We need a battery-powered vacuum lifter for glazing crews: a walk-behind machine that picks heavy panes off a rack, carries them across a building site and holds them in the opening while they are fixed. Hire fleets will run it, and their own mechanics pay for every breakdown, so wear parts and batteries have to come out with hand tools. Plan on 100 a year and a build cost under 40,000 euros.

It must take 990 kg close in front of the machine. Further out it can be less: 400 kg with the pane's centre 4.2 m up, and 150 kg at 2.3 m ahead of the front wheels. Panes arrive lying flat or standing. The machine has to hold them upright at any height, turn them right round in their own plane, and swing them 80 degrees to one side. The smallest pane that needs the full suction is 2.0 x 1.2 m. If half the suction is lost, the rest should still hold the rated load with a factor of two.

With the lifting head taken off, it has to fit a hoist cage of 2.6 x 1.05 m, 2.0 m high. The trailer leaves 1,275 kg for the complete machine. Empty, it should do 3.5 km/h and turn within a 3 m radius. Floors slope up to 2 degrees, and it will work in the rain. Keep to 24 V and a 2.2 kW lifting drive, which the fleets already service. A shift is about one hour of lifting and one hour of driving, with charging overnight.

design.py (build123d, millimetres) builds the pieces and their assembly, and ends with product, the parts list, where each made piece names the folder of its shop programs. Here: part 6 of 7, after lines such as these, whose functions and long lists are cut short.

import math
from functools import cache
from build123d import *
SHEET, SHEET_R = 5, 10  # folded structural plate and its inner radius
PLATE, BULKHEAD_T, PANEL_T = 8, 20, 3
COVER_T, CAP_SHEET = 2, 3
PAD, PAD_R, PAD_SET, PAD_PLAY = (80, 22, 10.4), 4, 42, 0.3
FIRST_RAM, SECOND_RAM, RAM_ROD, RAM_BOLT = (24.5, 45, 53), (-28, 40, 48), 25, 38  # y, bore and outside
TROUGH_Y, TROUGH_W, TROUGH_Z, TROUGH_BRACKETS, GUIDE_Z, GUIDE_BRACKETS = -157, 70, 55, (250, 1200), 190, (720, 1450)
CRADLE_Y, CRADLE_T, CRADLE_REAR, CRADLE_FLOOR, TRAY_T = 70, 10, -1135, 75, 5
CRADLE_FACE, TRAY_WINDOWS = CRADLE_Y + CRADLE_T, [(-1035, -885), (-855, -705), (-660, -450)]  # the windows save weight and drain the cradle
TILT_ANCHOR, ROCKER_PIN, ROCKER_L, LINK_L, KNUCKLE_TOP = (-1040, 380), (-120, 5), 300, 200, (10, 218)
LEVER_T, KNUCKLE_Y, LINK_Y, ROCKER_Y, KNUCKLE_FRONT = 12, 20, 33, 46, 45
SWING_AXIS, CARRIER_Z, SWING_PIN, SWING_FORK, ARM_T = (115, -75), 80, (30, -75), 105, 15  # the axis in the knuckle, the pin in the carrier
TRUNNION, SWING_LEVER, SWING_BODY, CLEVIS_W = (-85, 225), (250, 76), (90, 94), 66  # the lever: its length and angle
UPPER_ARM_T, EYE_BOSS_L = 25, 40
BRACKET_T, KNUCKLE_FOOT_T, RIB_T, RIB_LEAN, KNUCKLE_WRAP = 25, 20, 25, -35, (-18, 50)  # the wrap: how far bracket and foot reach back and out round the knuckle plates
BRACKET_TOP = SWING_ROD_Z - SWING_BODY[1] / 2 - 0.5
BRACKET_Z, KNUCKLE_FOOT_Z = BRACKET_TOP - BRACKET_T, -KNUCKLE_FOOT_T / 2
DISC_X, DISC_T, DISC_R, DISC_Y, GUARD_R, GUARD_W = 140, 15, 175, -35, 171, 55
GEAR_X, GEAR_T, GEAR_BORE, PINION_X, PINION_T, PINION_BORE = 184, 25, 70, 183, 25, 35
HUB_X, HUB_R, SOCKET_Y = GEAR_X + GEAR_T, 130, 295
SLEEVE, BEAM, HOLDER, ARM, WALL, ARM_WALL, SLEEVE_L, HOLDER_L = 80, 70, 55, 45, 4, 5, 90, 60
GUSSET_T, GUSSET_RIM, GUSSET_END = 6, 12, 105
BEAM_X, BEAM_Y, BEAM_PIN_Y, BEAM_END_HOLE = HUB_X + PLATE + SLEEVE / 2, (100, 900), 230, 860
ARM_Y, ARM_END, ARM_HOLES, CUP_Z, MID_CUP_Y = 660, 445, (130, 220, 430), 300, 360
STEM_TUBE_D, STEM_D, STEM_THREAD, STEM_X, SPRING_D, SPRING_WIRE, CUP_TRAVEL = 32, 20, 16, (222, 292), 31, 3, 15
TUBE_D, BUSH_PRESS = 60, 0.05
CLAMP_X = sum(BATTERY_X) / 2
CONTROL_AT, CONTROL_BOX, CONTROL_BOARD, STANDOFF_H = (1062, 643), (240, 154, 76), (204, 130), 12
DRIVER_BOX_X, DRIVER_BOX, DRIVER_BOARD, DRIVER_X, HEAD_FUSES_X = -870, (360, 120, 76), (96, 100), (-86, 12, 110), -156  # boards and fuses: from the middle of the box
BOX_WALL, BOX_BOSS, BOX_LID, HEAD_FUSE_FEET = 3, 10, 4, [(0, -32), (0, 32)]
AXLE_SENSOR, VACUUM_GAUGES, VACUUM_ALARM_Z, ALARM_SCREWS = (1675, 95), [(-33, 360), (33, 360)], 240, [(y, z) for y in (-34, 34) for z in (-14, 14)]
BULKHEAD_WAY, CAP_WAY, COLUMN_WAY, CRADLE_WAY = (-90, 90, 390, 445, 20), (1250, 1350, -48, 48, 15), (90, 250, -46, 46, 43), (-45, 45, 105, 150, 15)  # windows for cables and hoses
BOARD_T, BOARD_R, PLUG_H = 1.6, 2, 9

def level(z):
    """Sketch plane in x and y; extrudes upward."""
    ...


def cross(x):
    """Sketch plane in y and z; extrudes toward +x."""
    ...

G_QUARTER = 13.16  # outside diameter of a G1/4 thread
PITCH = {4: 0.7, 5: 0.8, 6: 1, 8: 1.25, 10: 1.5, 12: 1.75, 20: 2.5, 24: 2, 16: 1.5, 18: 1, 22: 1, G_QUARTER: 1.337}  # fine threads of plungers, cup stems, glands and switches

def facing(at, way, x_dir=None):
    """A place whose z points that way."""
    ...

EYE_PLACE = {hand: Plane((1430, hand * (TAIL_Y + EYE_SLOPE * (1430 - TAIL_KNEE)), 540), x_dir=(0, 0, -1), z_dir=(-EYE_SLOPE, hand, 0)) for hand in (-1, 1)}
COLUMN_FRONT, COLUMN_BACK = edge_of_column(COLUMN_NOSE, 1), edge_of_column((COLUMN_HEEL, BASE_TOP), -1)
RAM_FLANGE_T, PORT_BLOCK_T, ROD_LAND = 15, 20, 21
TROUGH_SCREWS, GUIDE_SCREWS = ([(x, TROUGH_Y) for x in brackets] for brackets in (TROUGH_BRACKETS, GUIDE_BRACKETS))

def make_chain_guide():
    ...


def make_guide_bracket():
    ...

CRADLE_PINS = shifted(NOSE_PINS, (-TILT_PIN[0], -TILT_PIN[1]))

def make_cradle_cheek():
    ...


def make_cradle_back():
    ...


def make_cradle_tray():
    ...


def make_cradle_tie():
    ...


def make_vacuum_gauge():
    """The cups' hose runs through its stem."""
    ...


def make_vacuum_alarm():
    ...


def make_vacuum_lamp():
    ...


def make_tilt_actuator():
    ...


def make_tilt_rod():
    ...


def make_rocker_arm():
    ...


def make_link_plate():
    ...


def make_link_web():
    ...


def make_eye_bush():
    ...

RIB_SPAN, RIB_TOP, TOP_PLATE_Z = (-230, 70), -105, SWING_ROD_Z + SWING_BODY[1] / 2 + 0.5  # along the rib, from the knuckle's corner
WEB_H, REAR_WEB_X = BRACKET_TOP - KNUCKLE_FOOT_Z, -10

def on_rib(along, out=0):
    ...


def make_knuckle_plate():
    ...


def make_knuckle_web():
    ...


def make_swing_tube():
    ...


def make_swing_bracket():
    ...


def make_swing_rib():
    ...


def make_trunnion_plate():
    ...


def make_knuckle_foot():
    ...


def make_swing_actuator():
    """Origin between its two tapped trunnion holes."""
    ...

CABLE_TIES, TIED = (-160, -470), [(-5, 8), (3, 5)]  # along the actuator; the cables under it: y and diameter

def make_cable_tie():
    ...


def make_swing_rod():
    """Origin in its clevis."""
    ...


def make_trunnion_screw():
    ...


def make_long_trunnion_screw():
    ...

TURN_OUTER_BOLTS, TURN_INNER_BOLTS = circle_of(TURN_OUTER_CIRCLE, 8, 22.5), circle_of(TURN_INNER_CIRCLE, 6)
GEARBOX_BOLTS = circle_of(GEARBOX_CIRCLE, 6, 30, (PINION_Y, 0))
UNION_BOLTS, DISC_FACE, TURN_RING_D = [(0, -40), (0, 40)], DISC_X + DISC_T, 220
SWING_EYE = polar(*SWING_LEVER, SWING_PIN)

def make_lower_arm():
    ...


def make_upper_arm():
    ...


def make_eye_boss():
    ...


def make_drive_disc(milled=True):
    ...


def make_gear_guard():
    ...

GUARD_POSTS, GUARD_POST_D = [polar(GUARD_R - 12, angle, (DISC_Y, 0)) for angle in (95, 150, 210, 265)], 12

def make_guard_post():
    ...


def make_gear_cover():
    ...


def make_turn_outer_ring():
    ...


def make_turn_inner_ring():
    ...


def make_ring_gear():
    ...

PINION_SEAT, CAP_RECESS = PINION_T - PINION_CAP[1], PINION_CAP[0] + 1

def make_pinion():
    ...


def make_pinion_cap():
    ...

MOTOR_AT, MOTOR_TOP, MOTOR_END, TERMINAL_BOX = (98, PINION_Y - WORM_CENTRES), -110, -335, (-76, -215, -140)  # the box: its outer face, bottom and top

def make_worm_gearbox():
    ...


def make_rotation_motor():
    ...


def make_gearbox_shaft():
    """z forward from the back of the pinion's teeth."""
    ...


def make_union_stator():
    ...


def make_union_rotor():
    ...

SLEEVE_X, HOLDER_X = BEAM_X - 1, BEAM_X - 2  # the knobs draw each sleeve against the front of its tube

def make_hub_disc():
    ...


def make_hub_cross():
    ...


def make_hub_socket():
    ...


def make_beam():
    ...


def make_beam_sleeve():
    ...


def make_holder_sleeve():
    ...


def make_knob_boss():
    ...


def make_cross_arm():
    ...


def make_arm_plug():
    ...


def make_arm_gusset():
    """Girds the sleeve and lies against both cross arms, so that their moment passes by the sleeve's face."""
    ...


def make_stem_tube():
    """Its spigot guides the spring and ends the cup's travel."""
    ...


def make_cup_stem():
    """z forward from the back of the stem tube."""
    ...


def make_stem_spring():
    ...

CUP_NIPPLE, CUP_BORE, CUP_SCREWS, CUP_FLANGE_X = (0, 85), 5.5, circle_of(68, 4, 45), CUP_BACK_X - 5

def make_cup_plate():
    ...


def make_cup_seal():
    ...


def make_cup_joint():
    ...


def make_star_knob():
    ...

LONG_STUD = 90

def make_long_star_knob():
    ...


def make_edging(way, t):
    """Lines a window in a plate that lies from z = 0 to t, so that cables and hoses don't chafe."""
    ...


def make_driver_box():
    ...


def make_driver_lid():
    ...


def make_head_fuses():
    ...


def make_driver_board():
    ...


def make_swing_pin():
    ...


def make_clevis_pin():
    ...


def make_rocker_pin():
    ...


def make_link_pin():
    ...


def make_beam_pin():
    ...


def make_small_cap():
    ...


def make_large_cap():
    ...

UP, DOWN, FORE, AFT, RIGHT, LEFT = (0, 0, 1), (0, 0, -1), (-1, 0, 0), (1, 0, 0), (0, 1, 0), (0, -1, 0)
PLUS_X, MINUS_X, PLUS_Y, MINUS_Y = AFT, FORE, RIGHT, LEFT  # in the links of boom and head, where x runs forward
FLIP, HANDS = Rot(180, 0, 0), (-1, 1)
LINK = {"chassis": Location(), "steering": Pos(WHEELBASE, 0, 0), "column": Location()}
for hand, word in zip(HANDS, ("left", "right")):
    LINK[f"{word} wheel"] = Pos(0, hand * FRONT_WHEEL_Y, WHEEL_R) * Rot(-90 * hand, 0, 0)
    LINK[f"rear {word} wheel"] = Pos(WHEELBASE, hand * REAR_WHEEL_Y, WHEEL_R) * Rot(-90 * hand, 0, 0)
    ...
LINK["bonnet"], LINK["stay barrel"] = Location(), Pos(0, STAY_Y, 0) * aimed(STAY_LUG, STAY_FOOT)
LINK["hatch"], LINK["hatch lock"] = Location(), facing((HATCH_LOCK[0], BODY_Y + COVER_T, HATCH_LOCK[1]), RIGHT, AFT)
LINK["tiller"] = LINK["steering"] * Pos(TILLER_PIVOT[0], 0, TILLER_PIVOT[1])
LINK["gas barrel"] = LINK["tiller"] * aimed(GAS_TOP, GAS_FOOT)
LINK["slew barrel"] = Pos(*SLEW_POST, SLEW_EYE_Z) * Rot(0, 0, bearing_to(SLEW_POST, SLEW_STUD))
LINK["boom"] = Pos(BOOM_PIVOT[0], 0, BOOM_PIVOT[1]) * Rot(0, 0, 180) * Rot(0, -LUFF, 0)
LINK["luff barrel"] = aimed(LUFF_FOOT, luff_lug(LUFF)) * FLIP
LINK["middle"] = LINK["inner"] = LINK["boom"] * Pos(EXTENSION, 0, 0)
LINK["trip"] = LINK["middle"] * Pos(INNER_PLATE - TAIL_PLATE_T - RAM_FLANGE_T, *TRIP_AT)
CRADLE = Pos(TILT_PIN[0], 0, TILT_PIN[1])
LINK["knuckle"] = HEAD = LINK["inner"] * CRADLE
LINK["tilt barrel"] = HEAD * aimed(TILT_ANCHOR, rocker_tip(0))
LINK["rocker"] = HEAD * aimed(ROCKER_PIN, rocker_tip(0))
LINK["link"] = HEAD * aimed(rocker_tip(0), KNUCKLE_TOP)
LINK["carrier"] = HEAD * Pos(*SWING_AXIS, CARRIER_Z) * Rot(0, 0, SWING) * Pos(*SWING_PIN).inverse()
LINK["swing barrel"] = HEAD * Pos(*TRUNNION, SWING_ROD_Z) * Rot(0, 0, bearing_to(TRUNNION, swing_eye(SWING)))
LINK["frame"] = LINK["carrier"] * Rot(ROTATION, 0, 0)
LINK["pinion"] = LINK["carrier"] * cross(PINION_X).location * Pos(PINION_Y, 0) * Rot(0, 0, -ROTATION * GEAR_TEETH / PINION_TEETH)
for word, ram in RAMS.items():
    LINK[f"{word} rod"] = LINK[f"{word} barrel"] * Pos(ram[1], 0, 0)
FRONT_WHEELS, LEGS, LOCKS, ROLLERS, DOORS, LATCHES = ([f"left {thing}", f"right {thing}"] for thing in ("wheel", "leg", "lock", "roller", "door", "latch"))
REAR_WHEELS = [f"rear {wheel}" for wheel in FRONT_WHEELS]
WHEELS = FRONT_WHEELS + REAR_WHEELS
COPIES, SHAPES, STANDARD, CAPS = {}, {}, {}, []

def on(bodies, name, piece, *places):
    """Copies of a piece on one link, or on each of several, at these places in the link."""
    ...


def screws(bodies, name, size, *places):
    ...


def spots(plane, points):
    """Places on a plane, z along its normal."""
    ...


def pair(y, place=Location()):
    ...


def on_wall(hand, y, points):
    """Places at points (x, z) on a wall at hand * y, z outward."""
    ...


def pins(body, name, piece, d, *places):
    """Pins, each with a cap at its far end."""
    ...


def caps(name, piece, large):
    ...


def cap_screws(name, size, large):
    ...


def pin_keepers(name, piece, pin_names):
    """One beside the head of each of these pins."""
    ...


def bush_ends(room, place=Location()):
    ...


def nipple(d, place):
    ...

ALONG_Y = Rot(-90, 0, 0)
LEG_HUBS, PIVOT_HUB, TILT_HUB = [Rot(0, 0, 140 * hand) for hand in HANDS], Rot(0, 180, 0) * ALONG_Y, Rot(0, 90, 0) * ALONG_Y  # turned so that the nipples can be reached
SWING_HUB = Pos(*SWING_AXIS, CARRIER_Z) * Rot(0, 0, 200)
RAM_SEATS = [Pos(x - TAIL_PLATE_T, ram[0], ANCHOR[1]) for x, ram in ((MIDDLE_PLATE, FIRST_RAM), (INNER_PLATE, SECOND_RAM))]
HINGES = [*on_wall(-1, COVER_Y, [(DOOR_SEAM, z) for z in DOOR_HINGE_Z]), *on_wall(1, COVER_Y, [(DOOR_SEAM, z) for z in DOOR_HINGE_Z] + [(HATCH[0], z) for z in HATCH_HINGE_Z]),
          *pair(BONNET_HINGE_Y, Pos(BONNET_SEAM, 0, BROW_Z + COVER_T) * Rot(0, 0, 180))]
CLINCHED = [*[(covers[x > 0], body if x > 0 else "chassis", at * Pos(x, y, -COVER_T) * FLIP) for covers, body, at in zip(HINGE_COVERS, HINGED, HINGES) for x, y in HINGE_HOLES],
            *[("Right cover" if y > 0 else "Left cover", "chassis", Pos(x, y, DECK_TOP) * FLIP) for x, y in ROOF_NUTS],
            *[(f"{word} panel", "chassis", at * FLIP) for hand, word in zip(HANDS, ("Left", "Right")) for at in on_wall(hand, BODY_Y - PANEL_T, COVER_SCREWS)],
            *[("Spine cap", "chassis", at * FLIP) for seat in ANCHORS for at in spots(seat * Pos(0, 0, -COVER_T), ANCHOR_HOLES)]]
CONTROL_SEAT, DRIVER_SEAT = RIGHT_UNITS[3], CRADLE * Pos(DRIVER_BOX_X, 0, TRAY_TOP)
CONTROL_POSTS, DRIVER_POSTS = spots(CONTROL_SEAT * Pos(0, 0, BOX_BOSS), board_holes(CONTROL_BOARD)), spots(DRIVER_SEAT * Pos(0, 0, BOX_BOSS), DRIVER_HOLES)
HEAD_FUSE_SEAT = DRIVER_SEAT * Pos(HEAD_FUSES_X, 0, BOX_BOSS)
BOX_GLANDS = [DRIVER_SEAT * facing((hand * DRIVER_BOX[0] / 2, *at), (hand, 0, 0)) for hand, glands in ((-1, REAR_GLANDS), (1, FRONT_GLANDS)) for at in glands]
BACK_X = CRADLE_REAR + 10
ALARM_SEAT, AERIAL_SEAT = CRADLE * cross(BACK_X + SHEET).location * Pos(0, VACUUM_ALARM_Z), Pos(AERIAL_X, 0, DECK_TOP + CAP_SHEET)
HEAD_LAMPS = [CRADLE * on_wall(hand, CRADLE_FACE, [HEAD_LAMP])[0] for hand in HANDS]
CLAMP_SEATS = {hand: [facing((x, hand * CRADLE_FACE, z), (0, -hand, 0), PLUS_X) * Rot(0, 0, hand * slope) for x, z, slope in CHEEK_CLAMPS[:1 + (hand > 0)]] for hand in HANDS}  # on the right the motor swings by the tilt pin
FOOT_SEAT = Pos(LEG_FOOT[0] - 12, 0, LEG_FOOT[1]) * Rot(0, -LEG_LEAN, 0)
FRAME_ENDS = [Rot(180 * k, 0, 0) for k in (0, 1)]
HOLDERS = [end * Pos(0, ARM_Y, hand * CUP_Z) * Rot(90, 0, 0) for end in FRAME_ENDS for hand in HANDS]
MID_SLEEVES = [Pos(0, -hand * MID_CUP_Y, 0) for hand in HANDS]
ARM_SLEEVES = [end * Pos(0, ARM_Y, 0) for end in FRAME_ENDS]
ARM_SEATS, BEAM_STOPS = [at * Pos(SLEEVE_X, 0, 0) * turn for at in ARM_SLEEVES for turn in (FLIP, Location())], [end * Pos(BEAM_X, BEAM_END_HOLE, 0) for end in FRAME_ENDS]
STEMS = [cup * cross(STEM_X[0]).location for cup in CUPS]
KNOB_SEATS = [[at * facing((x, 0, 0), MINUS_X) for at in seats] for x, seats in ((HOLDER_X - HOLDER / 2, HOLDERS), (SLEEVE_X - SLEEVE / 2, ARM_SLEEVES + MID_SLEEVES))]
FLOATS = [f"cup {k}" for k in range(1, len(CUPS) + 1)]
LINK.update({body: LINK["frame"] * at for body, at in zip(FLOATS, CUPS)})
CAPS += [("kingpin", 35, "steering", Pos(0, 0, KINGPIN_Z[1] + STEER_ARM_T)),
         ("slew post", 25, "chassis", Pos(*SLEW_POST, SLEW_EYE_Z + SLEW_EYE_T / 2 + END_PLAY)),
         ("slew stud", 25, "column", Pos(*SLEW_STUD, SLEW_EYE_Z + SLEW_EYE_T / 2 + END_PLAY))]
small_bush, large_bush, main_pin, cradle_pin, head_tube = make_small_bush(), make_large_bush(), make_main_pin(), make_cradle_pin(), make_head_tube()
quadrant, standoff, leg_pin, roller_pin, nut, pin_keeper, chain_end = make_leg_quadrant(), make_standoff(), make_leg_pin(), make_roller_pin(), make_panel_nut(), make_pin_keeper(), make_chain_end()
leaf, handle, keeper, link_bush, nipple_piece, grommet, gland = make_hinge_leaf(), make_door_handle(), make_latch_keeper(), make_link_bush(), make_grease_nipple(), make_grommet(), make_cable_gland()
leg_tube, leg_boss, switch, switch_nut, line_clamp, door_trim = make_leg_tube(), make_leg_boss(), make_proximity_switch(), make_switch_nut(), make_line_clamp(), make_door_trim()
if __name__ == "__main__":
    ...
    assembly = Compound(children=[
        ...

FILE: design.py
        *screws("inner", "Barrel bolt", "ISO4762 M10x25", *[RAM_SEATS[1] * facing((-RAM_FLANGE_T, 0, hand * RAM_BOLT), MINUS_X) for hand in HANDS]),  # Barrel bolt
        *on("inner", "Cradle cheek", make_cradle_cheek(), *pair(CRADLE_Y + CRADLE_T / 2, CRADLE)),  # Cradle cheek
        *on("inner", "Cradle back", make_cradle_back(), CRADLE),  # Cradle back
        *on("inner", "Cradle edging", make_edging(CRADLE_WAY, SHEET), CRADLE * cross(BACK_X).location),  # Cradle edging
        *on("inner", "Cradle tray", make_cradle_tray(), CRADLE),  # Cradle tray
        *on("inner", "Cradle tie", make_cradle_tie(), CRADLE),  # Cradle tie
        *on("inner", "Guide bracket", make_guide_bracket(), *[Pos(x, 0, GUIDE_Z) for x in GUIDE_BRACKETS]),  # Guide bracket
        *on("inner", "Chain guide", make_chain_guide()),  # Chain guide
        *screws("inner", "Guide screw", "ISO7380 M5x8", *[at * FLIP for at in spots(level(GUIDE_Z - COVER_T), GUIDE_SCREWS)]),  # Guide screw
        *pins("inner", "Cradle pin", cradle_pin, 25, *[CRADLE * at for at in on_wall(-1, CRADLE_FACE, [(0, 0), ROCKER_PIN, TILT_ANCHOR, *CRADLE_PINS])]),  # Cradle pin
        *on("inner", "Standoff", standoff, *DRIVER_POSTS),  # Standoff
        *on("inner", "Driver board", make_driver_board(), *[DRIVER_SEAT * Pos(x, 0, BOX_BOSS + STANDOFF_H) for x in DRIVER_X]),  # Driver board
        *screws("inner", "Board screw", "ISO7380 M4x8", *[at * Pos(0, 0, STANDOFF_H + BOARD_T) for at in DRIVER_POSTS]),  # Board screw
        *on("inner", "Driver box", make_driver_box(), DRIVER_SEAT),  # Driver box
        *on("inner", "Driver lid", make_driver_lid(), DRIVER_SEAT),  # Driver lid
        *on("inner", "Cable gland", gland, *BOX_GLANDS),  # Cable gland
        *on("inner", "Head fuses", make_head_fuses(), HEAD_FUSE_SEAT),  # Head fuses
        *screws("inner", "Head fuse screw", "ISO7380 M4x10", *spots(HEAD_FUSE_SEAT * Pos(0, 0, 4), HEAD_FUSE_FEET)),  # Head fuse screw
        *on("inner", "Vacuum gauge", make_vacuum_gauge(), *[CRADLE * facing((BACK_X, *at), MINUS_X) for at in VACUUM_GAUGES]),  # Vacuum gauge
        *on("inner", "Vacuum alarm", make_vacuum_alarm(), ALARM_SEAT),  # Vacuum alarm
        *screws("inner", "Alarm screw", "ISO7380 M5x12", *[at * FLIP for at in spots(ALARM_SEAT * Pos(0, 0, -SHEET), ALARM_SCREWS)]),  # Alarm screw
        *on("inner", "Vacuum lamp", make_vacuum_lamp(), *HEAD_LAMPS),  # Vacuum lamp
        *screws("inner", "Vacuum lamp screw", "ISO7380 M5x16", *[at * Pos(0, hand * 25, -CRADLE_T) * FLIP for at in HEAD_LAMPS for hand in HANDS]),  # Vacuum lamp screw
        *on("inner", "Line clamp", line_clamp, *[CRADLE * at for hand in HANDS for at in CLAMP_SEATS[hand]]),  # Line clamp
        *screws("inner", "Line clamp screw", "ISO7380 M5x16", *[CRADLE * at * Pos(0, 0, CRADLE_T) for hand in HANDS for at in CLAMP_SEATS[hand]]),  # Line clamp screw
        *on("tilt barrel", "Tilt actuator", make_tilt_actuator()),  # Tilt actuator
        *on("tilt rod", "Tilt rod", make_tilt_rod()),  # Tilt rod
        *[copy for body, at in (("rocker", ALONG_Y), ("knuckle", TILT_HUB)) for copy in on(body, "Head tube", head_tube, at)],  # Head tube
        *[copy for body, at in (("rocker", ALONG_Y), ("knuckle", TILT_HUB)) for copy in on(body, "Grease nipple", nipple_piece, nipple(TUBE_D, at))],  # Grease nipple
        *on(["rocker", "knuckle"], "Small bush", small_bush, *bush_ends(2 * CRADLE_Y, ALONG_Y)),  # Small bush
        *on("rocker", "Rocker arm", make_rocker_arm(), *pair(ROCKER_Y)),  # Rocker arm
        *pins("rocker", "Rocker pin", make_rocker_pin(), 25, *on_wall(-1, ROCKER_Y + LEVER_T / 2, [(ROCKER_L, 0)])),  # Rocker pin
        *on("link", "Link plate", make_link_plate(), *pair(LINK_Y)),  # Link plate
        *on("link", "Link web", make_link_web()),  # Link web
        *on("link", "Link bush", link_bush, *[at for hand in HANDS for at in on_wall(hand, LINK_Y, [(0, 0)])]),  # Link bush
        *on("knuckle", "Knuckle plate", make_knuckle_plate(), *pair(KNUCKLE_Y)),  # Knuckle plate
        *on("knuckle", "Swing bracket", make_swing_bracket()),  # Swing bracket
        *on("knuckle", "Knuckle foot", make_knuckle_foot()),  # Knuckle foot
        *on("knuckle", "Knuckle web", make_knuckle_web(), Pos(KNUCKLE_FRONT - LEVER_T / 2, 0, KNUCKLE_FOOT_Z), Pos(REAR_WEB_X, 0, TUBE_D / 2)),  # Knuckle web
        *on("knuckle", "Swing rib", make_swing_rib(), Pos(*on_rib(0, RIB_T / 2)) * Rot(0, 0, RIB_LEAN)),  # Swing rib
        *on("knuckle", "Trunnion plate", make_trunnion_plate()),  # Trunnion plate
        *on("knuckle", "Link bush", link_bush, Pos(*TRUNNION, BRACKET_TOP - ARM_T / 2) * FLIP, Pos(*TRUNNION, TOP_PLATE_Z + ARM_T / 2), *[on_wall(hand, KNUCKLE_Y, [KNUCKLE_TOP])[0] for hand in HANDS]),  # Link bush
        *on("knuckle", "Swing tube", make_swing_tube(), SWING_HUB),  # Swing tube
        *on("knuckle", "Grease nipple", nipple_piece, nipple(TUBE_D, SWING_HUB)),  # Grease nipple
        *on("knuckle", "Large bush", large_bush, *bush_ends(2 * SWING_FORK, SWING_HUB)),  # Large bush
        *pins("link", "Link pin", make_link_pin(), 25, *on_wall(-1, LINK_Y + LEVER_T / 2, [(LINK_L, 0)])),  # Link pin
        *on("swing barrel", "Swing actuator", make_swing_actuator()),  # Swing actuator
        *on("swing barrel", "Trunnion screw", make_trunnion_screw(), Pos(0, 0, SWING_BODY[1] / 2)),  # Trunnion screw
        *on("swing barrel", "Long trunnion screw", make_long_trunnion_screw(), FLIP * Pos(0, 0, SWING_BODY[1] / 2)),  # Long trunnion screw
        *on("swing barrel", "Cable tie", make_cable_tie(), *[Pos(x, 0, 0) for x in CABLE_TIES]),  # Cable tie
        *on("swing rod", "Swing rod", make_swing_rod()),  # Swing rod
        *pins("swing rod", "Clevis pin", make_clevis_pin(), 35, Pos(0, 0, CLEVIS_W / 2)),  # Clevis pin
        *on("carrier", "Drive disc", make_drive_disc()),  # Drive disc
        *on("carrier", "Upper arm", make_upper_arm()),  # Upper arm
        *on("carrier", "Lower arm", make_lower_arm()),  # Lower arm
        *on("carrier", "Eye boss", make_eye_boss(), Pos(*SWING_EYE, SWING_FORK + UPPER_ARM_T / 2)),  # Eye boss
        *on("carrier", "Eye bush", make_eye_bush(), Pos(*SWING_EYE, SWING_FORK + UPPER_ARM_T / 2)),  # Eye bush
        *on("carrier", "Gear guard", make_gear_guard()),  # Gear guard
        *on("carrier", "Guard post", make_guard_post(), *spots(cross(DISC_FACE), GUARD_POSTS)),  # Guard post
        *on("carrier", "Gear cover", make_gear_cover()),  # Gear cover
        *screws("carrier", "Gear cover screw", "ISO7380 M5x10", *spots(cross(DISC_FACE + GUARD_W + COVER_T), GUARD_POSTS)),  # Gear cover screw
        *pins("carrier", "Swing pin", make_swing_pin(), 35, Pos(*SWING_PIN, SWING_FORK + UPPER_ARM_T)),  # Swing pin
        *on("carrier", "Turn outer ring", make_turn_outer_ring()),  # Turn outer ring
        *screws("carrier", "Turn ring bolt", "ISO4762 M10x30", *[at * FLIP for at in spots(cross(DISC_X), TURN_OUTER_BOLTS)]),  # Turn ring bolt
        *on("carrier", "Worm gearbox", make_worm_gearbox()),  # Worm gearbox
        *on("carrier", "Rotation motor", make_rotation_motor(), Pos(*MOTOR_AT)),  # Rotation motor
        *screws("carrier", "Gearbox screw", "ISO4762 M8x30", *spots(cross(DISC_FACE), GEARBOX_BOLTS)),  # Gearbox screw
        *on("carrier", "Union stator", make_union_stator()),  # Union stator
        *screws("carrier", "Union screw", "ISO4762 M6x16", *[at * FLIP for at in spots(cross(DISC_X - 6), UNION_BOLTS)]),  # Union screw
        *on("pinion", "Gearbox shaft", make_gearbox_shaft()),  # Gearbox shaft
        *on("pinion", "Pinion", make_pinion()),  # Pinion
        *on("pinion", "Pinion cap", make_pinion_cap(), Pos(0, 0, PINION_SEAT)),  # Pinion cap
        *screws("pinion", "Pinion screw", "ISO10642 M8x20", Pos(0, 0, PINION_T)),  # Pinion screw
        *on("frame", "Turn inner ring", make_turn_inner_ring()),  # Turn inner ring
        *on("frame", "Ring gear", make_ring_gear(), cross(GEAR_X).location),  # Ring gear
        *on("frame", "Union rotor", make_union_rotor()),  # Union rotor
        *on("frame", "Hub disc", make_hub_disc()),  # Hub disc
        *on("frame", "Hub cross", make_hub_cross()),  # Hub cross
        *screws("frame", "Hub bolt", "ISO4762 M12x50", *spots(cross(HUB_X + PLATE), TURN_INNER_BOLTS)),  # Hub bolt
        *on("frame", "Hub socket", make_hub_socket(), Pos(BEAM_X, 0, 0)),  # Hub socket
        *on("frame", "Beam", make_beam(), *[end * Pos(BEAM_X, 0, 0) for end in FRAME_ENDS]),  # Beam
        *pins("frame", "Beam pin", make_beam_pin(), 20, *[end * Pos(BEAM_X, BEAM_PIN_Y, SLEEVE / 2) for end in FRAME_ENDS]),  # Beam pin
        *on("frame", "Beam sleeve", make_beam_sleeve(), *[at * Pos(SLEEVE_X, 0, 0) for at in ARM_SLEEVES + MID_SLEEVES]),  # Beam sleeve
        *on("frame", "Cross arm", make_cross_arm(), *ARM_SEATS),  # Cross arm
        *on("frame", "Arm gusset", make_arm_gusset(), *[place for at in ARM_SLEEVES for place in pair((ARM + GUSSET_T) / 2, at * Pos(SLEEVE_X, 0, 0))]),  # Arm gusset
        *on("frame", "Arm plug", make_arm_plug(), *[at * Pos(0, 0, ARM_END) for at in ARM_SEATS]),  # Arm plug
        *screws("frame", "Arm stop bolt", "ISO4762 M8x60", *[at * on_wall(1, ARM / 2, [(0, ARM_HOLES[-1])])[0] for at in ARM_SEATS]),  # Arm stop bolt
        *screws("frame", "Arm stop nut", "ISO7040 M8", *[at * on_wall(-1, ARM / 2, [(0, ARM_HOLES[-1])])[0] for at in ARM_SEATS]),  # Arm stop nut
        *on("frame", "Stop knob", make_long_star_knob(), *[at * Pos(0, 0, BEAM / 2 - LONG_STUD) for at in BEAM_STOPS]),  # Stop knob
        *screws("frame", "Stop knob nut", "ISO7040 M10", *[at * Pos(0, 0, -BEAM / 2) * FLIP for at in BEAM_STOPS]),  # Stop knob nut
        *on("frame", "Holder sleeve", make_holder_sleeve(), *[at * Pos(HOLDER_X, 0, 0) for at in HOLDERS]),  # Holder sleeve
        *on("frame", "Knob boss", make_knob_boss(), *KNOB_SEATS[0], *KNOB_SEATS[1]),  # Knob boss
        *on("frame", "Star knob", make_star_knob(), *[at * facing((SLEEVE_X + ARM / 2 - ARM_WALL, 0, 0), MINUS_X) for at in HOLDERS]),  # Star knob
        *on("frame", "Long star knob", make_long_star_knob(), *[at * facing((BEAM_X + BEAM / 2 - WALL, 0, 0), MINUS_X) for at in ARM_SLEEVES + MID_SLEEVES]),  # Long star knob
        *on("frame", "Stem tube", make_stem_tube(), *STEMS),  # Stem tube
        *on(FLOATS, "Cup stem", make_cup_stem(), cross(STEM_X[0]).location),  # Cup stem
        *on("frame", "Stem spring", make_stem_spring(), *[at * Pos(0, 0, STEM_X[1] - STEM_X[0]) for at in STEMS]),  # Stem spring
        *on(FLOATS, "Cup joint", make_cup_joint()),  # Cup joint
        *on(FLOATS, "Cup plate", make_cup_plate()),  # Cup plate
        *screws(FLOATS, "Cup screw", "ISO4762 M6x12", *[at * FLIP for at in spots(cross(CUP_FLANGE_X), CUP_SCREWS)]),  # Cup screw
        *on(FLOATS, "Cup seal", make_cup_seal()),  # Cup seal
        *pin_keepers("Boom keeper", pin_keeper, "Main pin, Luff pin, Anchor pin"),  # Boom keeper
        *pin_keepers("Cradle keeper", pin_keeper, "Cradle pin"),  # Cradle keeper
        *pin_keepers("Leg keeper", pin_keeper, "Leg pin"),  # Leg keeper
        *pin_keepers("Link keeper", pin_keeper, "Rocker pin, Link pin, Swing pin"),  # Link keeper
        *caps("Small cap", make_small_cap(), False),  # Small cap
        *cap_screws("Small cap screw", "ISO4017 M8x20", False),  # Small cap screw
        *caps("Large cap", make_large_cap(), True),  # Large cap
        *cap_screws("Large cap screw", "ISO4017 M12x25", True),  # Large cap screw
    ])

    # ------------------------------------------------------------ product
    ORANGE, GREY, BLACK, ZINC = "#f4560c paint", "#383c42 paint", "#17181a paint", "zinc steel"
    S355, DC01, PIN_STEEL = "structural steel S355", "steel DC01", "alloy steel 42CrMo4"

    def made(material, finish, names):
        return {n: {"folder": n.lower().replace(" ", "_"), "material": material, "finish": finish} for n in names.split(", ")}

    def threads(name, d, male=False):
        """The threads of a piece: its holes, or studs, of that diameter."""
        found = []
        for face in SHAPES[name].faces().filter_by(GeomType.CYLINDER):
            if face.radius and abs(2 * face.radius - d) < 0.005 and face.is_circular_convex == male:
                axis = face.axis_of_rotation
                along = [(Vector(v) - axis.position).dot(axis.direction) for v in face.vertices()]
                found.append({"male": male, "d": d, "pitch": PITCH[d], "from": list(axis.position + axis.direction * min(along)), "to": list(axis.position + axis.direction * max(along))})
        return found

    def bought(what, **parts):
        """One bought unit. Each part: finish, material, grams, and the diameters of its threads (negative: a stud)."""
        named = {key.replace("_", " "): value for key, value in parts.items()}
        return {n: {"bought": what, "finish": finish, "material": material, "grams": grams, **({"threads": [t for d in ds for t in threads(n, abs(d), d < 0)]} if ds else {})}
                for n, (finish, material, grams, *ds) in named.items()}

    pieces = {
        **made(S355, GREY, "Floor plate, Left spine, Right spine, Front bulkhead, Rear bulkhead, Left front panel, Right front panel, Front tab, Rear tab, Left panel, Right panel, Eye pad, "
               "Battery tray, Deck rib, Slew deck, Slew post, Nose cheek, Axle pad, Front plate, Fender, Plinth, "
               "Left skirt, Right skirt, Tail deck, Tail floor, Housing plate, Kingpin housing, Steering stop, Ballast wall, Ballast web, Arch plate, Spine cap, Upper lug, Lower lug, Steering post, Stub axle, Kingpin, "
               "Steering arm, Tiller cheek, Switch bracket, Tiller stop, Tiller tube, Tiller sleeve, Gas lug, Gas hood, Leg tube, Leg quadrant, Leg eye, Leg side, Leg boss, Leg top, Leg bottom, Foot nut"),
        **made("mild steel S235", GREY, "Ballast plate, Long ballast plate"),
        **made(DC01, ORANGE, "Left cover, Right cover, Left door, Right door, Hatch, Brow, Bonnet, Button box"),
        **made(DC01, BLACK, "Slew guard"),
        **made(S355, ORANGE, "Bonnet lug, Column base, Slew stud, Left cheek, Right cheek, Column flange, Column back, Column peg, Column nose, Hose guide, Luff support, Pivot boss, Long boss, Lamp shelf, Pivot lug, Pivot tube, "
               "Tail frame, Boom saddle, Luff lug, Tie lug, Trough bracket, Middle tail, Inner tail, Inner sill, Nose plate, Nose cap"),
        **made(S355, ORANGE, "Outer left, Outer right, Outer left collar, Outer right collar, Middle left, Middle right, Middle left collar, Middle right collar, "
               "Inner left, Inner right"),
        **{name: {"folder": "pin_keeper", "material": S355, "finish": finish} for name, finish in (("Boom keeper", ORANGE), ("Cradle keeper", BLACK), ("Leg keeper", GREY), ("Ballast keeper", GREY))},
        **made(S355, BLACK, "Cradle cheek, Cradle back, Cradle tray, Cradle tie, Guide bracket, Head tube, Knuckle plate, Knuckle web, Swing bracket, Swing rib, Trunnion plate, Knuckle foot, Swing tube"),

        **made(S355, ZINC, "Rocker arm, Link plate, Link web, Drive disc, Upper arm, Lower arm, Guard post, Hub disc, Hub cross, Hub socket, Beam, Beam sleeve, Cross arm, Arm gusset, Holder sleeve, Knob boss, Stem tube, "
               "Ballast pin, Ballast pin head, Ballast pin grip, Battery clamp, Small cap, Large cap, Rear hub, Hub cap, Gas spacer, Pinion cap, Eye boss, Link keeper, Kingpin spacer"),
        **made(DC01, ZINC, "Gear guard, Gear cover, Chain trough, Chain guide"),
        **made(PIN_STEEL, ZINC, "Main pin, Luff pin, Anchor pin, Cradle pin, Swing pin, Clevis pin, Leg pin, Rocker pin, Link pin, Tiller pin, Roller pin, Beam pin, Cup stem"),
        **made(PIN_STEEL, "blackened steel", "Ring gear, Pinion"),
        **made("phosphor bronze", "phosphor bronze", "Small bush, Large bush"),
        **made("PA6", "white plastic", "Mouth pad, Tail pad, Mouth corner pad, Tail corner pad, Leg roller"),
        **made("stainless steel 304", "stainless steel", "Stem spring, Pad shim, Mouth corner shim, Tail corner shim"),
        **made("FR4", "green plastic", "Control board, Driver board"),
        **{name: {"bought": size} for name, size in STANDARD.items()},
        **bought("transaxle with motor 24 V 2 kW, 40:1, differential, speed sensor and spring brake of 280 N m a wheel", Transaxle=(BLACK, "cast iron", 43000), Drive_hub=(ZINC, "steel", 3500, 12)),
        **bought("wheel 18 x 7-8, foam-filled, five holes on 112", Tyre=("black rubber", "rubber", 12500), Rim=(BLACK, "steel", 3500)),
        **bought("sealed double-row wheel bearing 30 x 60 x 37", Hub_bearing_inner=("steel", "steel", 180), Hub_bearing_outer=("steel", "steel", 240)),
        **bought("taper roller bearing 32008, greased, with sealing ring", Kingpin_cone=("steel", "steel", 170), Kingpin_cup=("steel", "steel", 100)),
        **bought("shim ring DIN 988 40 x 50 x 0.5", Kingpin_shim=("steel", "steel", 3)),
        **bought("disc spring DIN 2093 C 50 x 25.4 x 1.25", Leg_spring=("blackened steel", "spring steel", 14)),
        **bought("spring clip (R-clip) of 4 mm wire for a 30 mm pin", Spring_clip=(ZINC, "spring steel", 13)),
        **bought("self-lubricating filament-wound bush 25 x 32 x 12, 140 MPa in motion", Link_bush=("black plastic", "phenolic laminate", 7)),
        **bought("self-lubricating filament-wound bush 35 x 42 x 40, 140 MPa in motion", Eye_bush=("black plastic", "phenolic laminate", 32)),
        **bought("gas spring 350 N, 75 mm stroke", Gas_spring_barrel=(BLACK, "steel", 180), Gas_spring_rod=("chrome", "steel", 60)),
        **bought("tiller head 24 V with thumb throttles and belly button", Tiller_head=("#3a3d42 plastic", "PA6-GF30", 1500), Belly_button=("#b3202c plastic", "PA6", 60), Thumb_throttle=("#f59a1e plastic", "PA6", 30)),
        **bought("spring index plunger M24 x 2, hardened 16 mm pin", Plunger_body=(ZINC, "steel", 130, -24), Plunger_pin=(ZINC, "steel", 160)),
        **bought("levelling foot M20 x 200", Levelling_foot=(ZINC, "steel", 950, -20)),
        **bought("swivel lifting eye M12", Lifting_eye=(BLACK, "steel", 300, -12)),
        **bought("four-point ball slewing ring 330 x 150 x 45, sealed", Slew_outer_ring=(BLACK, "steel", 9500), Slew_inner_ring=(BLACK, "steel", 9500, 12)),
        **bought("hydraulic cylinder 32/20 x 66, 280 bar, with load-holding valve, stroke sensor and bushed eyes", Slew_cylinder=(BLACK, "steel", 1500), Slew_rod=("chrome", "steel", 750)),
        **bought("hydraulic cylinder 80/50 x 593, 280 bar, with counterbalance valve, pressure sensors and bushed eyes", Luff_cylinder=(BLACK, "steel", 15500), Luff_rod=("chrome", "steel", 13500)),
        **bought("hydraulic cylinder 45/25 x 1000, 280 bar, fed through its rod, with feed tube and valve pad", Extension_barrel=(BLACK, "steel", 6700, 6), First_extension_rod=("chrome", "steel", 4900, 6)),
        **bought("hydraulic cylinder 40/25 x 1000, 280 bar, fed through its rod", Second_barrel=(BLACK, "steel", 5600, 5), Second_extension_rod=("chrome", "steel", 4200, -20)),
        **bought("banjo port block for a 25 mm rod, two passages, with O-rings, 280 bar", Port_block=(ZINC, "steel", 200)),
        **bought("sequence valve for a two-stage boom, 280 bar, pad-mounted on O-rings, with kick-down cartridge and sprung trip plunger", Sequence_valve=(ZINC, "steel", 780), Trip_plunger=("steel", "steel", 35)),
        **bought("plug-in transfer tube 10 x 26 with two O-rings, 350 bar", Transfer_tube=(ZINC, "steel", 12)),
        **bought("double load-holding valve G1/4", Holding_valve=("aluminium", "aluminium", 600, G_QUARTER)),
        **bought("adjustable hose elbow G1/4 with crimped ferrule, DN 6, 400 bar", Hose_elbow=(ZINC, "steel", 85, -G_QUARTER)),
        **bought("ball screw actuator 24 V 45 kN, 4 to 8 mm/s, 488 mm stroke, with brake, potentiometer and end switches", Tilt_actuator=(BLACK, "steel", 15000), Tilt_rod=("chrome", "steel", 4500)),
        **bought("ball screw actuator 24 V 45 kN, 4 to 8 mm/s, 453 mm stroke, with trunnion holes, clevis, brake, potentiometer and end switches", Swing_actuator=(BLACK, "aluminium", 13400, 20), Swing_rod=("chrome", "steel", 4800)),
        **bought("shoulder screw ISO 7379 25 x 16, M20", Trunnion_screw=("blackened steel", "steel", 250, -20)),
        **bought("shoulder screw ISO 7379 25 x 30, M20", Long_trunnion_screw=("blackened steel", "steel", 305, -20)),
        **bought("grease nipple DIN 71412 M6", Grease_nipple=(ZINC, "steel", 3, -6)),
        **bought("crossed roller slewing ring 220 x 90 x 32, sealed", Turn_outer_ring=("steel", "steel", 3900, 10), Turn_inner_ring=("steel", "steel", 3200, 12)),
        **bought("worm geared motor 24 V 250 W, 75 mm centres, 5 rpm, 230 N m (300 at 16 A), self-locking, holds 1000 N m, with keyed shaft, brake, encoder and a load cell at the worm for the torque",
                 Worm_gearbox=("aluminium", "aluminium", 7800, 8), Rotation_motor=(BLACK, "steel", 4200), Gearbox_shaft=("steel", "steel", 1500, 8)),
        **bought("rotary union, two passages, G1/4", Union_stator=("aluminium", "aluminium", 350), Union_rotor=("stainless steel", "steel", 1200)),
        **bought("vacuum cup 400 mm on its backing plate, with hose nipple", Cup_plate=("aluminium", "aluminium", 2000, 6), Cup_seal=("#34363a rubber", "rubber", 1700)),
        **bought("flanged ball joint M16 x 1.5 for a vacuum cup", Cup_joint=("#b3202c paint", "steel", 500, 16)),
        **bought("star knob M10 x 70, steel 8.8 stud", Star_knob=("black plastic", "PA6", 75, -10)),
        **bought("star knob M10 x 90, steel 8.8 stud", Long_star_knob=("black plastic", "PA6", 90, -10)),
        **bought("star knob M10 x 90, zinc-plated stud", Stop_knob=("black plastic", "PA6", 90, -10)),
        **bought("lead-acid traction battery 12 V 155 Ah", Battery=("#2a2b2e plastic", "PP", 42000)),
        **bought("hydraulic power pack 24 V 2.2 kW, 4.5 l/min at 250 bar, 7 l/min unloaded, relief at 280 bar, 5 l tank", Power_pack=(BLACK, "steel", 24000)),
        **bought("rubber mount 30 x 20, M8", Rubber_mount=("black rubber", "rubber", 45, -8)),
        **bought("proportional valve block, four sections, 24 V 0.8 A coils", Valve_block=("aluminium", "aluminium", 7500)),
        **bought("twin-head diaphragm vacuum pump 24 V 70 W, to -0.85 bar", Vacuum_pump=("aluminium", "aluminium", 2800)),
        **bought("vacuum tank 4 l, G1/4", Vacuum_tank=(BLACK, "steel", 2800, G_QUARTER)),
        **bought("vacuum switch 24 V, set to -0.75 bar, G1/4", Vacuum_switch=("brass", "brass", 150, -G_QUARTER)),
        **bought("vacuum release and blow-off valve 24 V, with filter and water trap, G1/4", Release_valve=("aluminium", "aluminium", 250, -G_QUARTER)),
        **bought("direct-acting 5/2 solenoid valve for vacuum, 24 V 0.2 A, spring return, with four hose nipples and a G1/4 air port", Reversing_valve=("aluminium", "aluminium", 320, 6, G_QUARTER)),
        **bought("sintered silencer and intake filter G1/4, 40 micron", Silencer=("bronze", "bronze", 22, -G_QUARTER)),
        **bought("vacuum check valve G1/4", Check_valve=("brass", "brass", 80, -G_QUARTER)),
        **bought("battery charger 110/230 V to 24 V 30 A, with mains inlet", Charger=("aluminium", "aluminium", 4500)),
        **bought("motor controller 24 V, 120 A for travel (300 A for 10 s) and 150 A for the pump, with interlock and tiller switch inputs, brake output and CAN", Traction_controller=(BLACK, "aluminium", 1600)),
        **bought("radio receiver 24 V, CAN, with two stop contacts", Radio_receiver=("#e0b020 plastic", "PC", 500)),
        **bought("radio transmitter with six levers, suction and two-hand release buttons, stop button and its own cell", Radio_transmitter=("#e0b020 plastic", "PC", 1400)),
        **bought("holder for the radio transmitter", Transmitter_holder=("black plastic", "PA6", 350)),
        **bought("puck aerial for a 22 mm hole", Aerial=("black plastic", "PC", 50, -22)),
        **bought("die-cast enclosure 240 x 154 x 80, IP66, with a window for the cable entry", Control_box=("aluminium", "aluminium", 1000, 4, 5)),
        **bought("snap-in membrane entry plate for 20 cables, IP66", Entry_plate=("black rubber", "rubber", 50)),
        **bought("gasketed lid for enclosure 240 x 154 x 80", Control_lid=("aluminium", "aluminium", 400)),
        **bought("die-cast enclosure 360 x 120 x 80, IP66, tapped for nine glands", Driver_box=(BLACK, "aluminium", 1200, 4, 5, 16)),
        **bought("gasketed lid for enclosure 360 x 120 x 80", Driver_lid=(BLACK, "aluminium", 460)),
        **bought("fuse block with studs for 6 mm2, three 20 A fuses and a minus bar", Head_fuses=("black plastic", "PA6", 60)),
        **bought("vacuum gauge 50 mm with red and green field and alarm contact, G1/4", Vacuum_gauge=("black plastic", "brass", 140, -G_QUARTER)),
        **bought("vacuum alarm 24 V with back-up cell, 95 dB sounder, two lamp outputs and CAN, IP66", Vacuum_alarm=("black plastic", "PC", 220, 5)),
        **bought("bolt-on strain sensor for the axle load, 0.5 to 4.5 V, IP67", Axle_load_sensor=("stainless steel", "steel", 200)),
        **bought("end bracket of energy chain 24 x 42, R 54", Chain_end=("black plastic", "PA6", 30, 5)),
        **bought("main contactor 24 V 200 A, with mirror contact", Contactor=("black plastic", "PA6", 700)),
        **bought("fuse box with battery isolator, 250 A main fuse and blade fuses", Fuse_box=("black plastic", "PA6", 450)),
        **bought("battery gauge and hour meter 24 V", Battery_gauge=("black plastic", "ABS", 100)),
        **bought("inductive proximity switch M18 x 1, 24 V, NPN", Proximity_switch=("nickel", "brass", 40, -18)),
        **bought("lock nut M18 x 1", Switch_nut=("nickel", "brass", 8, 18)),
        **bought("cable gland M16 x 1.5, for 4.5 to 10 mm", Cable_gland=("black plastic", "PA6", 8, -16)),
        **bought("grommet 6.5 x 14 for 8 mm plate", Grommet=("black rubber", "rubber", 2)),
        **bought("rubber edging strip, cut to length", Bulkhead_edging=("black rubber", "rubber", 14), Cap_edging=("black rubber", "rubber", 4), Cradle_edging=("black rubber", "rubber", 3),
                 Column_edging=("black rubber", "rubber", 6)),
        **bought("edge clip strip, rubber on a spring steel core, cut to length", Fork_edging=("black rubber", "rubber", 8)),
        **bought("edge clip strip for 2 mm sheet, rubber on a spring steel core, cut to length", Door_trim=("#8a8d90 rubber", "rubber", 6)),
        **bought("ribbed plug for 45 x 45 x 5 tube", Arm_plug=("black plastic", "HDPE", 10)),
        **bought("push-in rubber bumper 16 x 5", Bumper=("black rubber", "rubber", 2)),
        **bought("clamp for four lines, with M5 insert", Line_clamp=("black plastic", "PA6", 15, 5)),
        **bought("cable tie 8 x 450, weatherproof", Cable_tie=("black plastic", "PA6", 6)),
        **bought("draw-wire length sensor 2.3 m with inclinometer, 24 V, CAN, two channels", Boom_sensor=("black plastic", "PA6", 700)),
        **bought("draw-wire end fitting M5", Wire_anchor=("stainless steel", "steel", 6, -5)),
        **bought("signal tower 24 V, 70 mm", Lamp_tower=("#3a3d42 plastic", "PC", 250, 6), Lamp_lens=("#d3161c plastic", "PC", 50)),
        **bought("vacuum warning lamp 24 V", Vacuum_lamp=("#d3161c plastic", "PC", 70, 5)),
        **bought("emergency stop button 22 mm, two contacts", Stop_button=("#d3161c plastic", "PA6", 60, -22)),
        **bought("key switch 22 mm, off, on and start", Key_switch=("chrome", "zinc", 70, -22)),
        **bought("quarter-turn lock 22 mm with detent", Hatch_lock=("black plastic", "zinc", 40, -22), Lock_core=("black plastic", "zinc", 25, 5)),
        **bought("cranked cam 52 mm for a quarter-turn lock", Lock_cam=(ZINC, "steel", 25)),
        **bought("panel nut M22 x 1", Panel_nut=("black plastic", "PA6", 3, 22)),
        **bought("torque hinge 40 x 48 with stop", Hinge=(BLACK, "zinc", 30), Hinge_leaf=(BLACK, "zinc", 25)),
        **bought("bridge handle 94 mm, M5", Door_handle=("black plastic", "PA6-GF30", 40, 5)),
        **bought("rubber T-handle draw latch with anchor", Latch_anchor=("black plastic", "PA6", 20), Latch_arm=("black rubber", "rubber", 35)),
        **bought("keeper for a T-handle latch, M5", Latch_keeper=("black plastic", "PA6", 15, 5)),
        **bought("hexagon spacer M4 x 12, male and female", Standoff=("brass", "brass", 4, 4, -4)),
    }
    pieces["Spring clip"]["flexible"] = pieces["Cable tie"]["flexible"] = True
    pieces["Cup stem"]["threads"] = threads("Cup stem", STEM_THREAD, True)

    def named(names, only=None):
        """Copies by their pieces' names ("Axle pad"), or singly ("Axle pad-2"); only: those of one link, or these numbers."""
        found = []
        for name in names.split(", "):
            piece, _, number = name.partition("-")
            found += [(f"{piece}-{k}", *copy) for k, copy in enumerate(COPIES[piece], 1)
                      if number in ("", str(k)) and (only is None or (copy[0] == only if isinstance(only, str) else k in only))]
        return found

    def point(body, *at):
        return list((LINK[body] * Pos(*at)).position)

    def way(frame, direction):
        return [round(v, 6) for v in (frame * Pos(*direction)).position - frame.position]

    @cache
    def room_of(copy):
        (_, _, place), = named(copy)
        return (place * SHAPES[copy.partition("-")[0]]).bounding_box()

    def join(how, first, others):
        """Each copy of the first with those copies of the others, on the same link, that it meets."""
        def meet(a, b):
            return all(max(p, q) - min(r, s) < 0.7 for p, q, r, s in zip(a.min, b.min, a.max, b.max))

        return [[a, b, how] for a, body, _ in named(first) for b, _, _ in named(others, body) if meet(room_of(a), room_of(b))]

    def weld(first, others):
        return join("weld", first, others)

    joins = [  # all welds are MAG fillets or seams; screws without a lock nut are set with medium thread locker
        *weld("Floor plate", "Left spine, Right spine, Front bulkhead, Rear bulkhead, Left front panel, Right front panel, Battery tray"),
        *weld("Left spine, Right spine", "Front bulkhead, Rear bulkhead, Deck rib, Slew deck, Tail deck, Tail floor, Housing plate, Ballast wall"),
        *weld("Left front panel, Right front panel", "Front bulkhead, Front tab, Eye pad"), *weld("Rear bulkhead", "Rear tab, Tail floor"), *weld("Bonnet", "Bonnet lug"),
        *weld("Slew deck", "Deck rib, Slew post, Spine cap"),
        *weld("Front bulkhead", "Nose cheek, Upper lug, Lower lug, Fender"),
        *weld("Nose cheek", "Axle pad, Front plate, Fender"),
        *weld("Fender", "Plinth"),
        *weld("Left skirt, Right skirt", "Rear bulkhead, Tail deck, Ballast wall, Eye pad"),
        *weld("Tail deck", "Kingpin housing, Steering stop, Arch plate, Ballast web"),
        *weld("Kingpin housing", "Housing plate"), *weld("Ballast wall", "Ballast web"), *weld("Arch plate", "Spine cap"),
        *weld("Ballast pin head", "Ballast pin, Ballast pin grip"),
        *weld("Steering post", "Kingpin, Stub axle"),
        *weld("Tiller cheek", "Steering arm, Tiller stop, Switch bracket"),
        *weld("Tiller tube", "Tiller sleeve, Gas lug, Gas hood"),
        *weld("Leg tube", "Leg quadrant, Leg eye"),
        *weld("Leg side", "Leg quadrant, Leg eye, Leg boss, Leg top, Leg bottom, Foot nut"),
        *weld("Column base", "Left cheek, Right cheek, Slew stud, Column nose"), *weld("Luff support", "Column base, Column back, Long boss"), *weld("Column back", "Column peg"),
        *weld("Left cheek, Right cheek", "Column flange, Column back, Column nose, Hose guide, Pivot boss, Long boss, Lamp shelf"),
        *weld("Outer left", "Outer right"), *weld("Middle left", "Middle right"), *weld("Inner left", "Inner right"),
        *weld("Outer left, Outer right", "Pivot lug, Tail frame, Outer left collar, Outer right collar, Boom saddle, Tie lug, Trough bracket"),
        *weld("Outer left collar", "Outer right collar"), *weld("Middle left collar", "Middle right collar"), *weld("Pivot lug", "Pivot tube, Tail frame"), *weld("Boom saddle", "Luff lug, Outer left collar, Outer right collar"),
        *weld("Middle left, Middle right", "Middle tail, Middle left collar, Middle right collar"),
        *weld("Inner left, Inner right", "Inner tail, Inner sill, Nose plate, Nose cap"),
        *weld("Cradle cheek", "Cradle back, Cradle tray, Cradle tie, Guide bracket"),
        *weld("Head tube", "Rocker arm, Knuckle plate"), *weld("Link web", "Link plate"),
        # the knuckle's plates and the carrier's upper arm are bevelled and welded through, and the ends of these welds are ground flush
        *weld("Knuckle plate, Swing tube", "Swing bracket, Knuckle foot"), *weld("Knuckle plate", "Knuckle web"), *weld("Swing rib", "Swing bracket, Trunnion plate"),
        *weld("Knuckle web-1", "Swing bracket, Knuckle foot"), *weld("Knuckle foot", "Head tube"),
        *weld("Drive disc", "Upper arm, Lower arm, Gear guard, Guard post"), *weld("Upper arm", "Eye boss"),
        *weld("Boom keeper", "Pivot boss, Long boss, Luff lug, Pivot lug"), *weld("Cradle keeper", "Cradle cheek"), *weld("Leg keeper", "Upper lug"), *weld("Ballast keeper", "Left skirt"),
        *weld("Link keeper", "Rocker arm, Link plate, Upper arm"),
        *weld("Hub socket", "Hub disc, Hub cross"), *weld("Hub disc", "Hub cross"),
        *weld("Beam sleeve", "Cross arm"), *weld("Arm gusset", "Beam sleeve, Cross arm"), *weld("Stem tube, Knob boss", "Beam sleeve, Holder sleeve"),
        *join("press", "Small bush", "Leg tube, Head tube"),
        *join("press", "Pad insert", "Mouth pad, Mouth corner pad"),
        *[[f"Clinch nut-{k}", f"{cover}-1", "press"] for k, (cover, _, _) in enumerate(CLINCHED, 1)],
        *join("press", "Large bush", "Pivot tube, Swing tube"), *join("press", "Link bush", "Link plate, Knuckle plate, Swing bracket, Trunnion plate"), *join("press", "Eye bush", "Eye boss"),
        *join("press", "Rear hub", "Hub bearing outer, Hub cap"), *join("press", "Kingpin housing", "Kingpin cup"),
        *join("snap", "Grommet", "Nose cheek, Rear bulkhead, Right cheek"), *join("snap", "Bumper", "Fender"),
        *join("snap", "Bulkhead edging", "Front bulkhead"), *join("snap", "Cap edging", "Spine cap"), *join("snap", "Cradle edging", "Cradle back"), *join("snap", "Column edging", "Column back"),
        *join("clamp", "Fork edging", "Column back"), *join("clamp", "Door trim", "Left door, Right door"), *join("press", "Arm plug", "Cross arm"),
        *join("snap", "Entry plate", "Control box"), *join("clamp", "Spring clip", "Ballast pin"), *join("tie", "Cable tie", "Swing actuator"),
        *join("rests", "Ballast plate, Long ballast plate", "Ballast wall"), *join("rests", "Radio transmitter", "Transmitter holder"),
    ]

    def put(names, direction=None, travel=400, only=None):
        """A step for each copy. It comes from that direction in its link, or else along its own z."""
        return [{"put": [copy], "from": way(LINK[body], direction) if direction else way(LINK[body] * place, UP), "travel": travel} for copy, body, place in named(names, only)]

    def steer(names, *moves):
        """A step for each copy, whose way out is these moves in its link."""
        return [{"put": [copy], "path": [way(LINK[body], move) for move in moves]} for copy, body, _ in named(names)]

    def drive(names, only=None, travel=60):
        """Screws and nuts: those that come from one side are one step."""
        steps = {}
        for step in put(names, None, travel, only):
            steps.setdefault(tuple(round(v, 3) for v in step["from"]), {**step, "put": []})["put"] += step["put"]
        return list(steps.values())

    def unit(names, body, direction, travel=400):
        """The parts of a bought unit go in together."""
        return [{"put": [copy for copy, _, _ in named(names)], "from": way(LINK[body], direction), "travel": travel}]

    def aside(name, body, direction, *steps, travel=600):
        """What is built on the bench first, and then brought in as one."""
        return [{"group": name, "steps": [s for some in steps for s in some]}, {"put": [f"@{name}"], "from": way(LINK[body], direction), "travel": travel}]

    def capped(label):
        large = next(d > 25 for key, d, _, _ in CAPS if key == label)
        k, size = [key for key, d, _, _ in CAPS if (d > 25) == large].index(label) + 1, "Large" if large else "Small"
        return put(f"{size} cap-{k}", travel=20) + drive(f"{size} cap screw-{k}", travel=40)

    def pinned(copy):
        return put(copy, travel=280) + capped(copy)

    def wheel(k):
        return unit(f"Tyre-{k}, Rim-{k}", WHEELS[k - 1], UP) + drive("Wheel bolt", WHEELS[k - 1])

    def rear_hub(k):
        link = REAR_WHEELS[k - 1]
        return [*aside(f"hub {k}", link, UP, put(f"Rear hub-{k}"), unit(f"Hub bearing inner-{k}, Hub bearing outer-{k}", link, UP, 80), travel=150), *drive(f"Hub washer-{k}"), *drive(f"Hub nut-{k}"), *put(f"Hub cap-{k}", travel=60)]

    def leg(k):
        link, inner, outer = LEGS[k - 1], f"Leg side-{2 * k - 1}", f"Leg side-{2 * k}"
        return [*aside(link, link, (1, 2 * k - 3, 0), put("Leg tube", UP, only=link), put("Leg eye", DOWN, only=link), put("Leg quadrant", UP, only=link), put(inner, LEFT), put("Leg top, Leg bottom, Foot nut", RIGHT, only=link), put(outer, RIGHT),
                       put(f"Leg boss-{k}", travel=20), put("Small bush, Grease nipple", travel=40, only=link), put(f"Leg roller-{k}", way(Rot(90, 0, 0), DOWN)), pinned(f"Roller pin-{k}"),
                       aside(f"foot {k}", link, way(FOOT_SEAT, DOWN), put("Levelling foot, Jam nut", only=link), travel=200)),
                *put(f"Leg spring-{k}", way(LINK[link], PLUS_X), 60), *pinned(f"Leg pin-{k}"), *unit(f"Plunger body-{k}, Plunger pin-{k}", link, UP, 60)]

    def cup(k):
        return [*put(f"Cup stem-{k}", MINUS_X, 170), *put(f"Stem spring-{k}", PLUS_X, 100),
                *aside(f"vacuum cup {k}", "frame", PLUS_X, unit(f"Cup plate-{k}, Cup seal-{k}", "frame", PLUS_X), put(f"Cup joint-{k}", MINUS_X), drive("Cup screw", range(4 * k - 3, 4 * k + 1)), travel=100)]

    def mouth_pads(body, **more):
        """Each pad, with its inserts, and then its shim slide into the gap."""
        steps, numbers = [], (1, 2) if body == "boom" else (3, 4)
        for pad, _, _ in named("Mouth pad, Mouth corner pad", body):
            group, brought = aside(pad.lower().replace("-", " "), body, PLUS_X, put(pad), drive(", ".join(a for a, b, _ in joins if b == pad), travel=10), travel=PAD[0] + 4)
            steps += [group, {**brought, **more}]
        return steps + [{**step, **more} for step in put("Pad shim, Mouth corner shim", PLUS_X, PAD[0] + 4, numbers)] + drive("Pad screw", body)

    def tail_pads(body):
        return put("Pad shim", travel=30, only=(5, 6) if body == "middle" else (7, 8)) + put("Tail pad", only=body) + put("Tail corner shim, Tail corner pad", UP, only=body) + drive("Tail pad screw, Tail corner screw", body)

    def clinched(cover):
        return put(cover) + drive("Clinch nut", [k for k, nut in enumerate(CLINCHED, 1) if nut[0] == cover], 20)

    def hinged(*numbers):
        return [step for k in numbers for step in (*unit(f"Hinge-{k}, Hinge leaf-{k}", "chassis", way(HINGES[k - 1], UP), 60), *drive("Hinge screw", range(4 * k - 3, 4 * k + 1)))]

    def door_group(k, word):
        return aside(f"{word} door", "chassis", (0, 2 * k - 3, 0), clinched(f"{word} door"), put(f"Door trim-{k}", DOWN, 20), put(f"Door handle-{k}, Latch keeper-{k}"), drive("Handle screw, Keeper screw", DOORS[k - 1], 20))

    def beam_end(k):
        out = (0, 3 - 2 * k, 0)
        holders = [s for j in (2 * k - 1, 2 * k) for s in aside(f"holder {j}", "frame", way(HOLDERS[j - 1], (0, 1 if j % 2 == 0 else -1, 0)), put(f"Holder sleeve-{j}, Knob boss-{j}"), put(f"Stem tube-{j}", out), travel=250)]
        return [*put(f"Beam-{k}", out, 300), *pinned(f"Beam pin-{k}"),
                *aside(f"middle holder {k}", "frame", out, put(f"Beam sleeve-{k + 2}, Knob boss-{k + 6}"), put(f"Stem tube-{k + 4}", DOWN), travel=700),
                *aside(f"cross arm {k}", "frame", out, put(f"Beam sleeve-{k}, Knob boss-{k + 4}"), put(f"Cross arm-{2 * k - 1}, Cross arm-{2 * k}"),
                       put(f"Arm gusset-{2 * k - 1}", (0, -out[1], 0), 40), put(f"Arm gusset-{2 * k}", out, 40)), *holders,
                *drive(f"Stop knob-{k}", travel=100), *drive(f"Stop knob nut-{k}")]

    inner_section = (named("Inner left, Inner right, Nose plate, Nose cap, Inner tail, Inner sill, Pad shim, Tail pad, Tail corner shim, Tail corner pad, Tail pad screw, Tail corner screw, Second barrel, Barrel bolt, Wire anchor", "inner")
                     + named("Second extension rod, Port block"))
    drawn_out = {copy: way(LINK["inner"], (100, 0, 0)) for copy, _, _ in inner_section}

    order = [
        # the chassis is welded and painted
        *put("Floor plate, Rear bulkhead, Front bulkhead, Left spine, Right spine, Battery tray, Deck rib, Tail floor, Housing plate", UP, 700), *put("Ballast wall, Ballast web", AFT),
        *[step for k, word, out in ((1, "Left", LEFT), (2, "Right", RIGHT)) for step in (*put(f"Rear tab-{k}, {word} front panel", out), *put(f"Front tab-{k}, Eye pad-{k + 2}", UP),
                                                                                         *aside(f"{word} skirt", "chassis", out, put(f"{word} skirt"), put(f"Eye pad-{k}", way(EYE_PLACE[out[1]].location, DOWN), 40)))],
        *put("Tail deck, Kingpin housing, Steering stop, Arch plate, Slew deck, Slew post", UP), *aside("spine cap", "chassis", UP, clinched("Spine cap")),
        *put("Nose cheek, Axle pad, Front plate", FORE, 600), *put("Upper lug, Lower lug", AFT, 150), *put("Leg keeper, Ballast keeper", travel=20), *put("Fender, Plinth", UP),
        *put("Lifting eye, Bumper, Bulkhead edging, Cap edging, Grommet-1, Grommet-2, Grommet-3, Cable gland", travel=30, only="chassis"), *put("Proximity switch, Switch nut, Aerial, Axle load sensor", travel=40, only="chassis"), *drive("Panel nut", "chassis", 40), *drive("Axle sensor screw"),
        # running gear
        *unit("Transaxle, Drive hub", "chassis", DOWN), *drive("Axle bolt"),
        *aside("lower kingpin bearing", "chassis", DOWN, unit("Kingpin cone-1, Kingpin cup-1", "chassis", DOWN), put("Kingpin spacer", UP), travel=130),
        *aside("steering post", "chassis", DOWN, put("Steering post, Kingpin", UP), put("Stub axle", travel=60), rear_hub(1), rear_hub(2), travel=200),
        *put("Kingpin shim", UP, 40), *unit("Kingpin cone-2, Kingpin cup-2", "chassis", UP, 40),
        *aside("tiller fork", "chassis", UP, put("Steering arm, Tiller cheek", UP), put("Tiller stop", LEFT), put("Switch bracket", RIGHT), travel=25), *capped("kingpin"),
        *put("Proximity switch, Switch nut", travel=40, only="steering"),
        *wheel(1), *wheel(2), *wheel(3), *wheel(4),
        # batteries, hydraulics, vacuum and electrics
        *[step for copy, _, place in named("Battery") for step in steer(copy, (0, 0, 8), (-60 if place.position.X > CLAMP_X else -5, 0, 0), (0, 2 * place.position.Y, 0))],
        *put("Battery rod", UP), *[step for k in (1, 2) for step in steer(f"Battery clamp-{k}", (0, 0, 30), (0, 600 * k - 900, 0))], *drive("Battery nut"), *put("Rubber mount, Power pack", UP, 700), *drive("Pack nut"),
        *put("Valve block, Vacuum pump, Vacuum tank, Charger, Transmitter holder", UP, 600), *drive("Foot screw", travel=600), *put("Radio transmitter"), *put("Vacuum switch, Release valve, Check valve"), *drive("Earth screw", travel=15),
        *put("Reversing valve", RIGHT, 60), *drive("Reversing valve screw"), *put("Silencer", travel=30),
        *[step for word, out in (("Left", LEFT), ("Right", RIGHT)) for step in aside(f"{word} panel", "chassis", out, clinched(f"{word} panel"))], *drive("Panel screw"), *leg(1), *leg(2),
        *put("Traction controller, Radio receiver, Contactor, Fuse box, Battery gauge"), *drive("Unit screw"), *aside("control box", "chassis", RIGHT, put("Control box"), put("Entry plate", DOWN, 20), travel=400), *drive("Box foot screw", "chassis", 100),
        *drive("Standoff", "chassis"), *put("Control board"), *drive("Board screw", "chassis"), *put("Control lid"), *drive("Lid screw", "chassis"),
        # column
        *unit("Slew outer ring, Slew inner ring", "chassis", UP), *drive("Outer ring bolt"),
        *aside("column", "chassis", UP, put("Column base, Slew stud, Left cheek, Column nose, Column back, Luff support, Right cheek", UP, 700), put("Pivot boss, Long boss"), put("Hose guide, Column peg", travel=40), put("Boom keeper", only="column"),
               put("Column flange-1, Lamp shelf", LEFT), put("Column flange-2, Grommet-4", RIGHT), put("Column edging", way(COLUMN_BACK, DOWN), 10), put("Fork edging", way(COLUMN_BACK, PLUS_X), 20)), *drive("Inner ring bolt"),
        *unit("Slew cylinder, Slew rod", "chassis", UP, 40), *capped("slew post"), *capped("slew stud"),
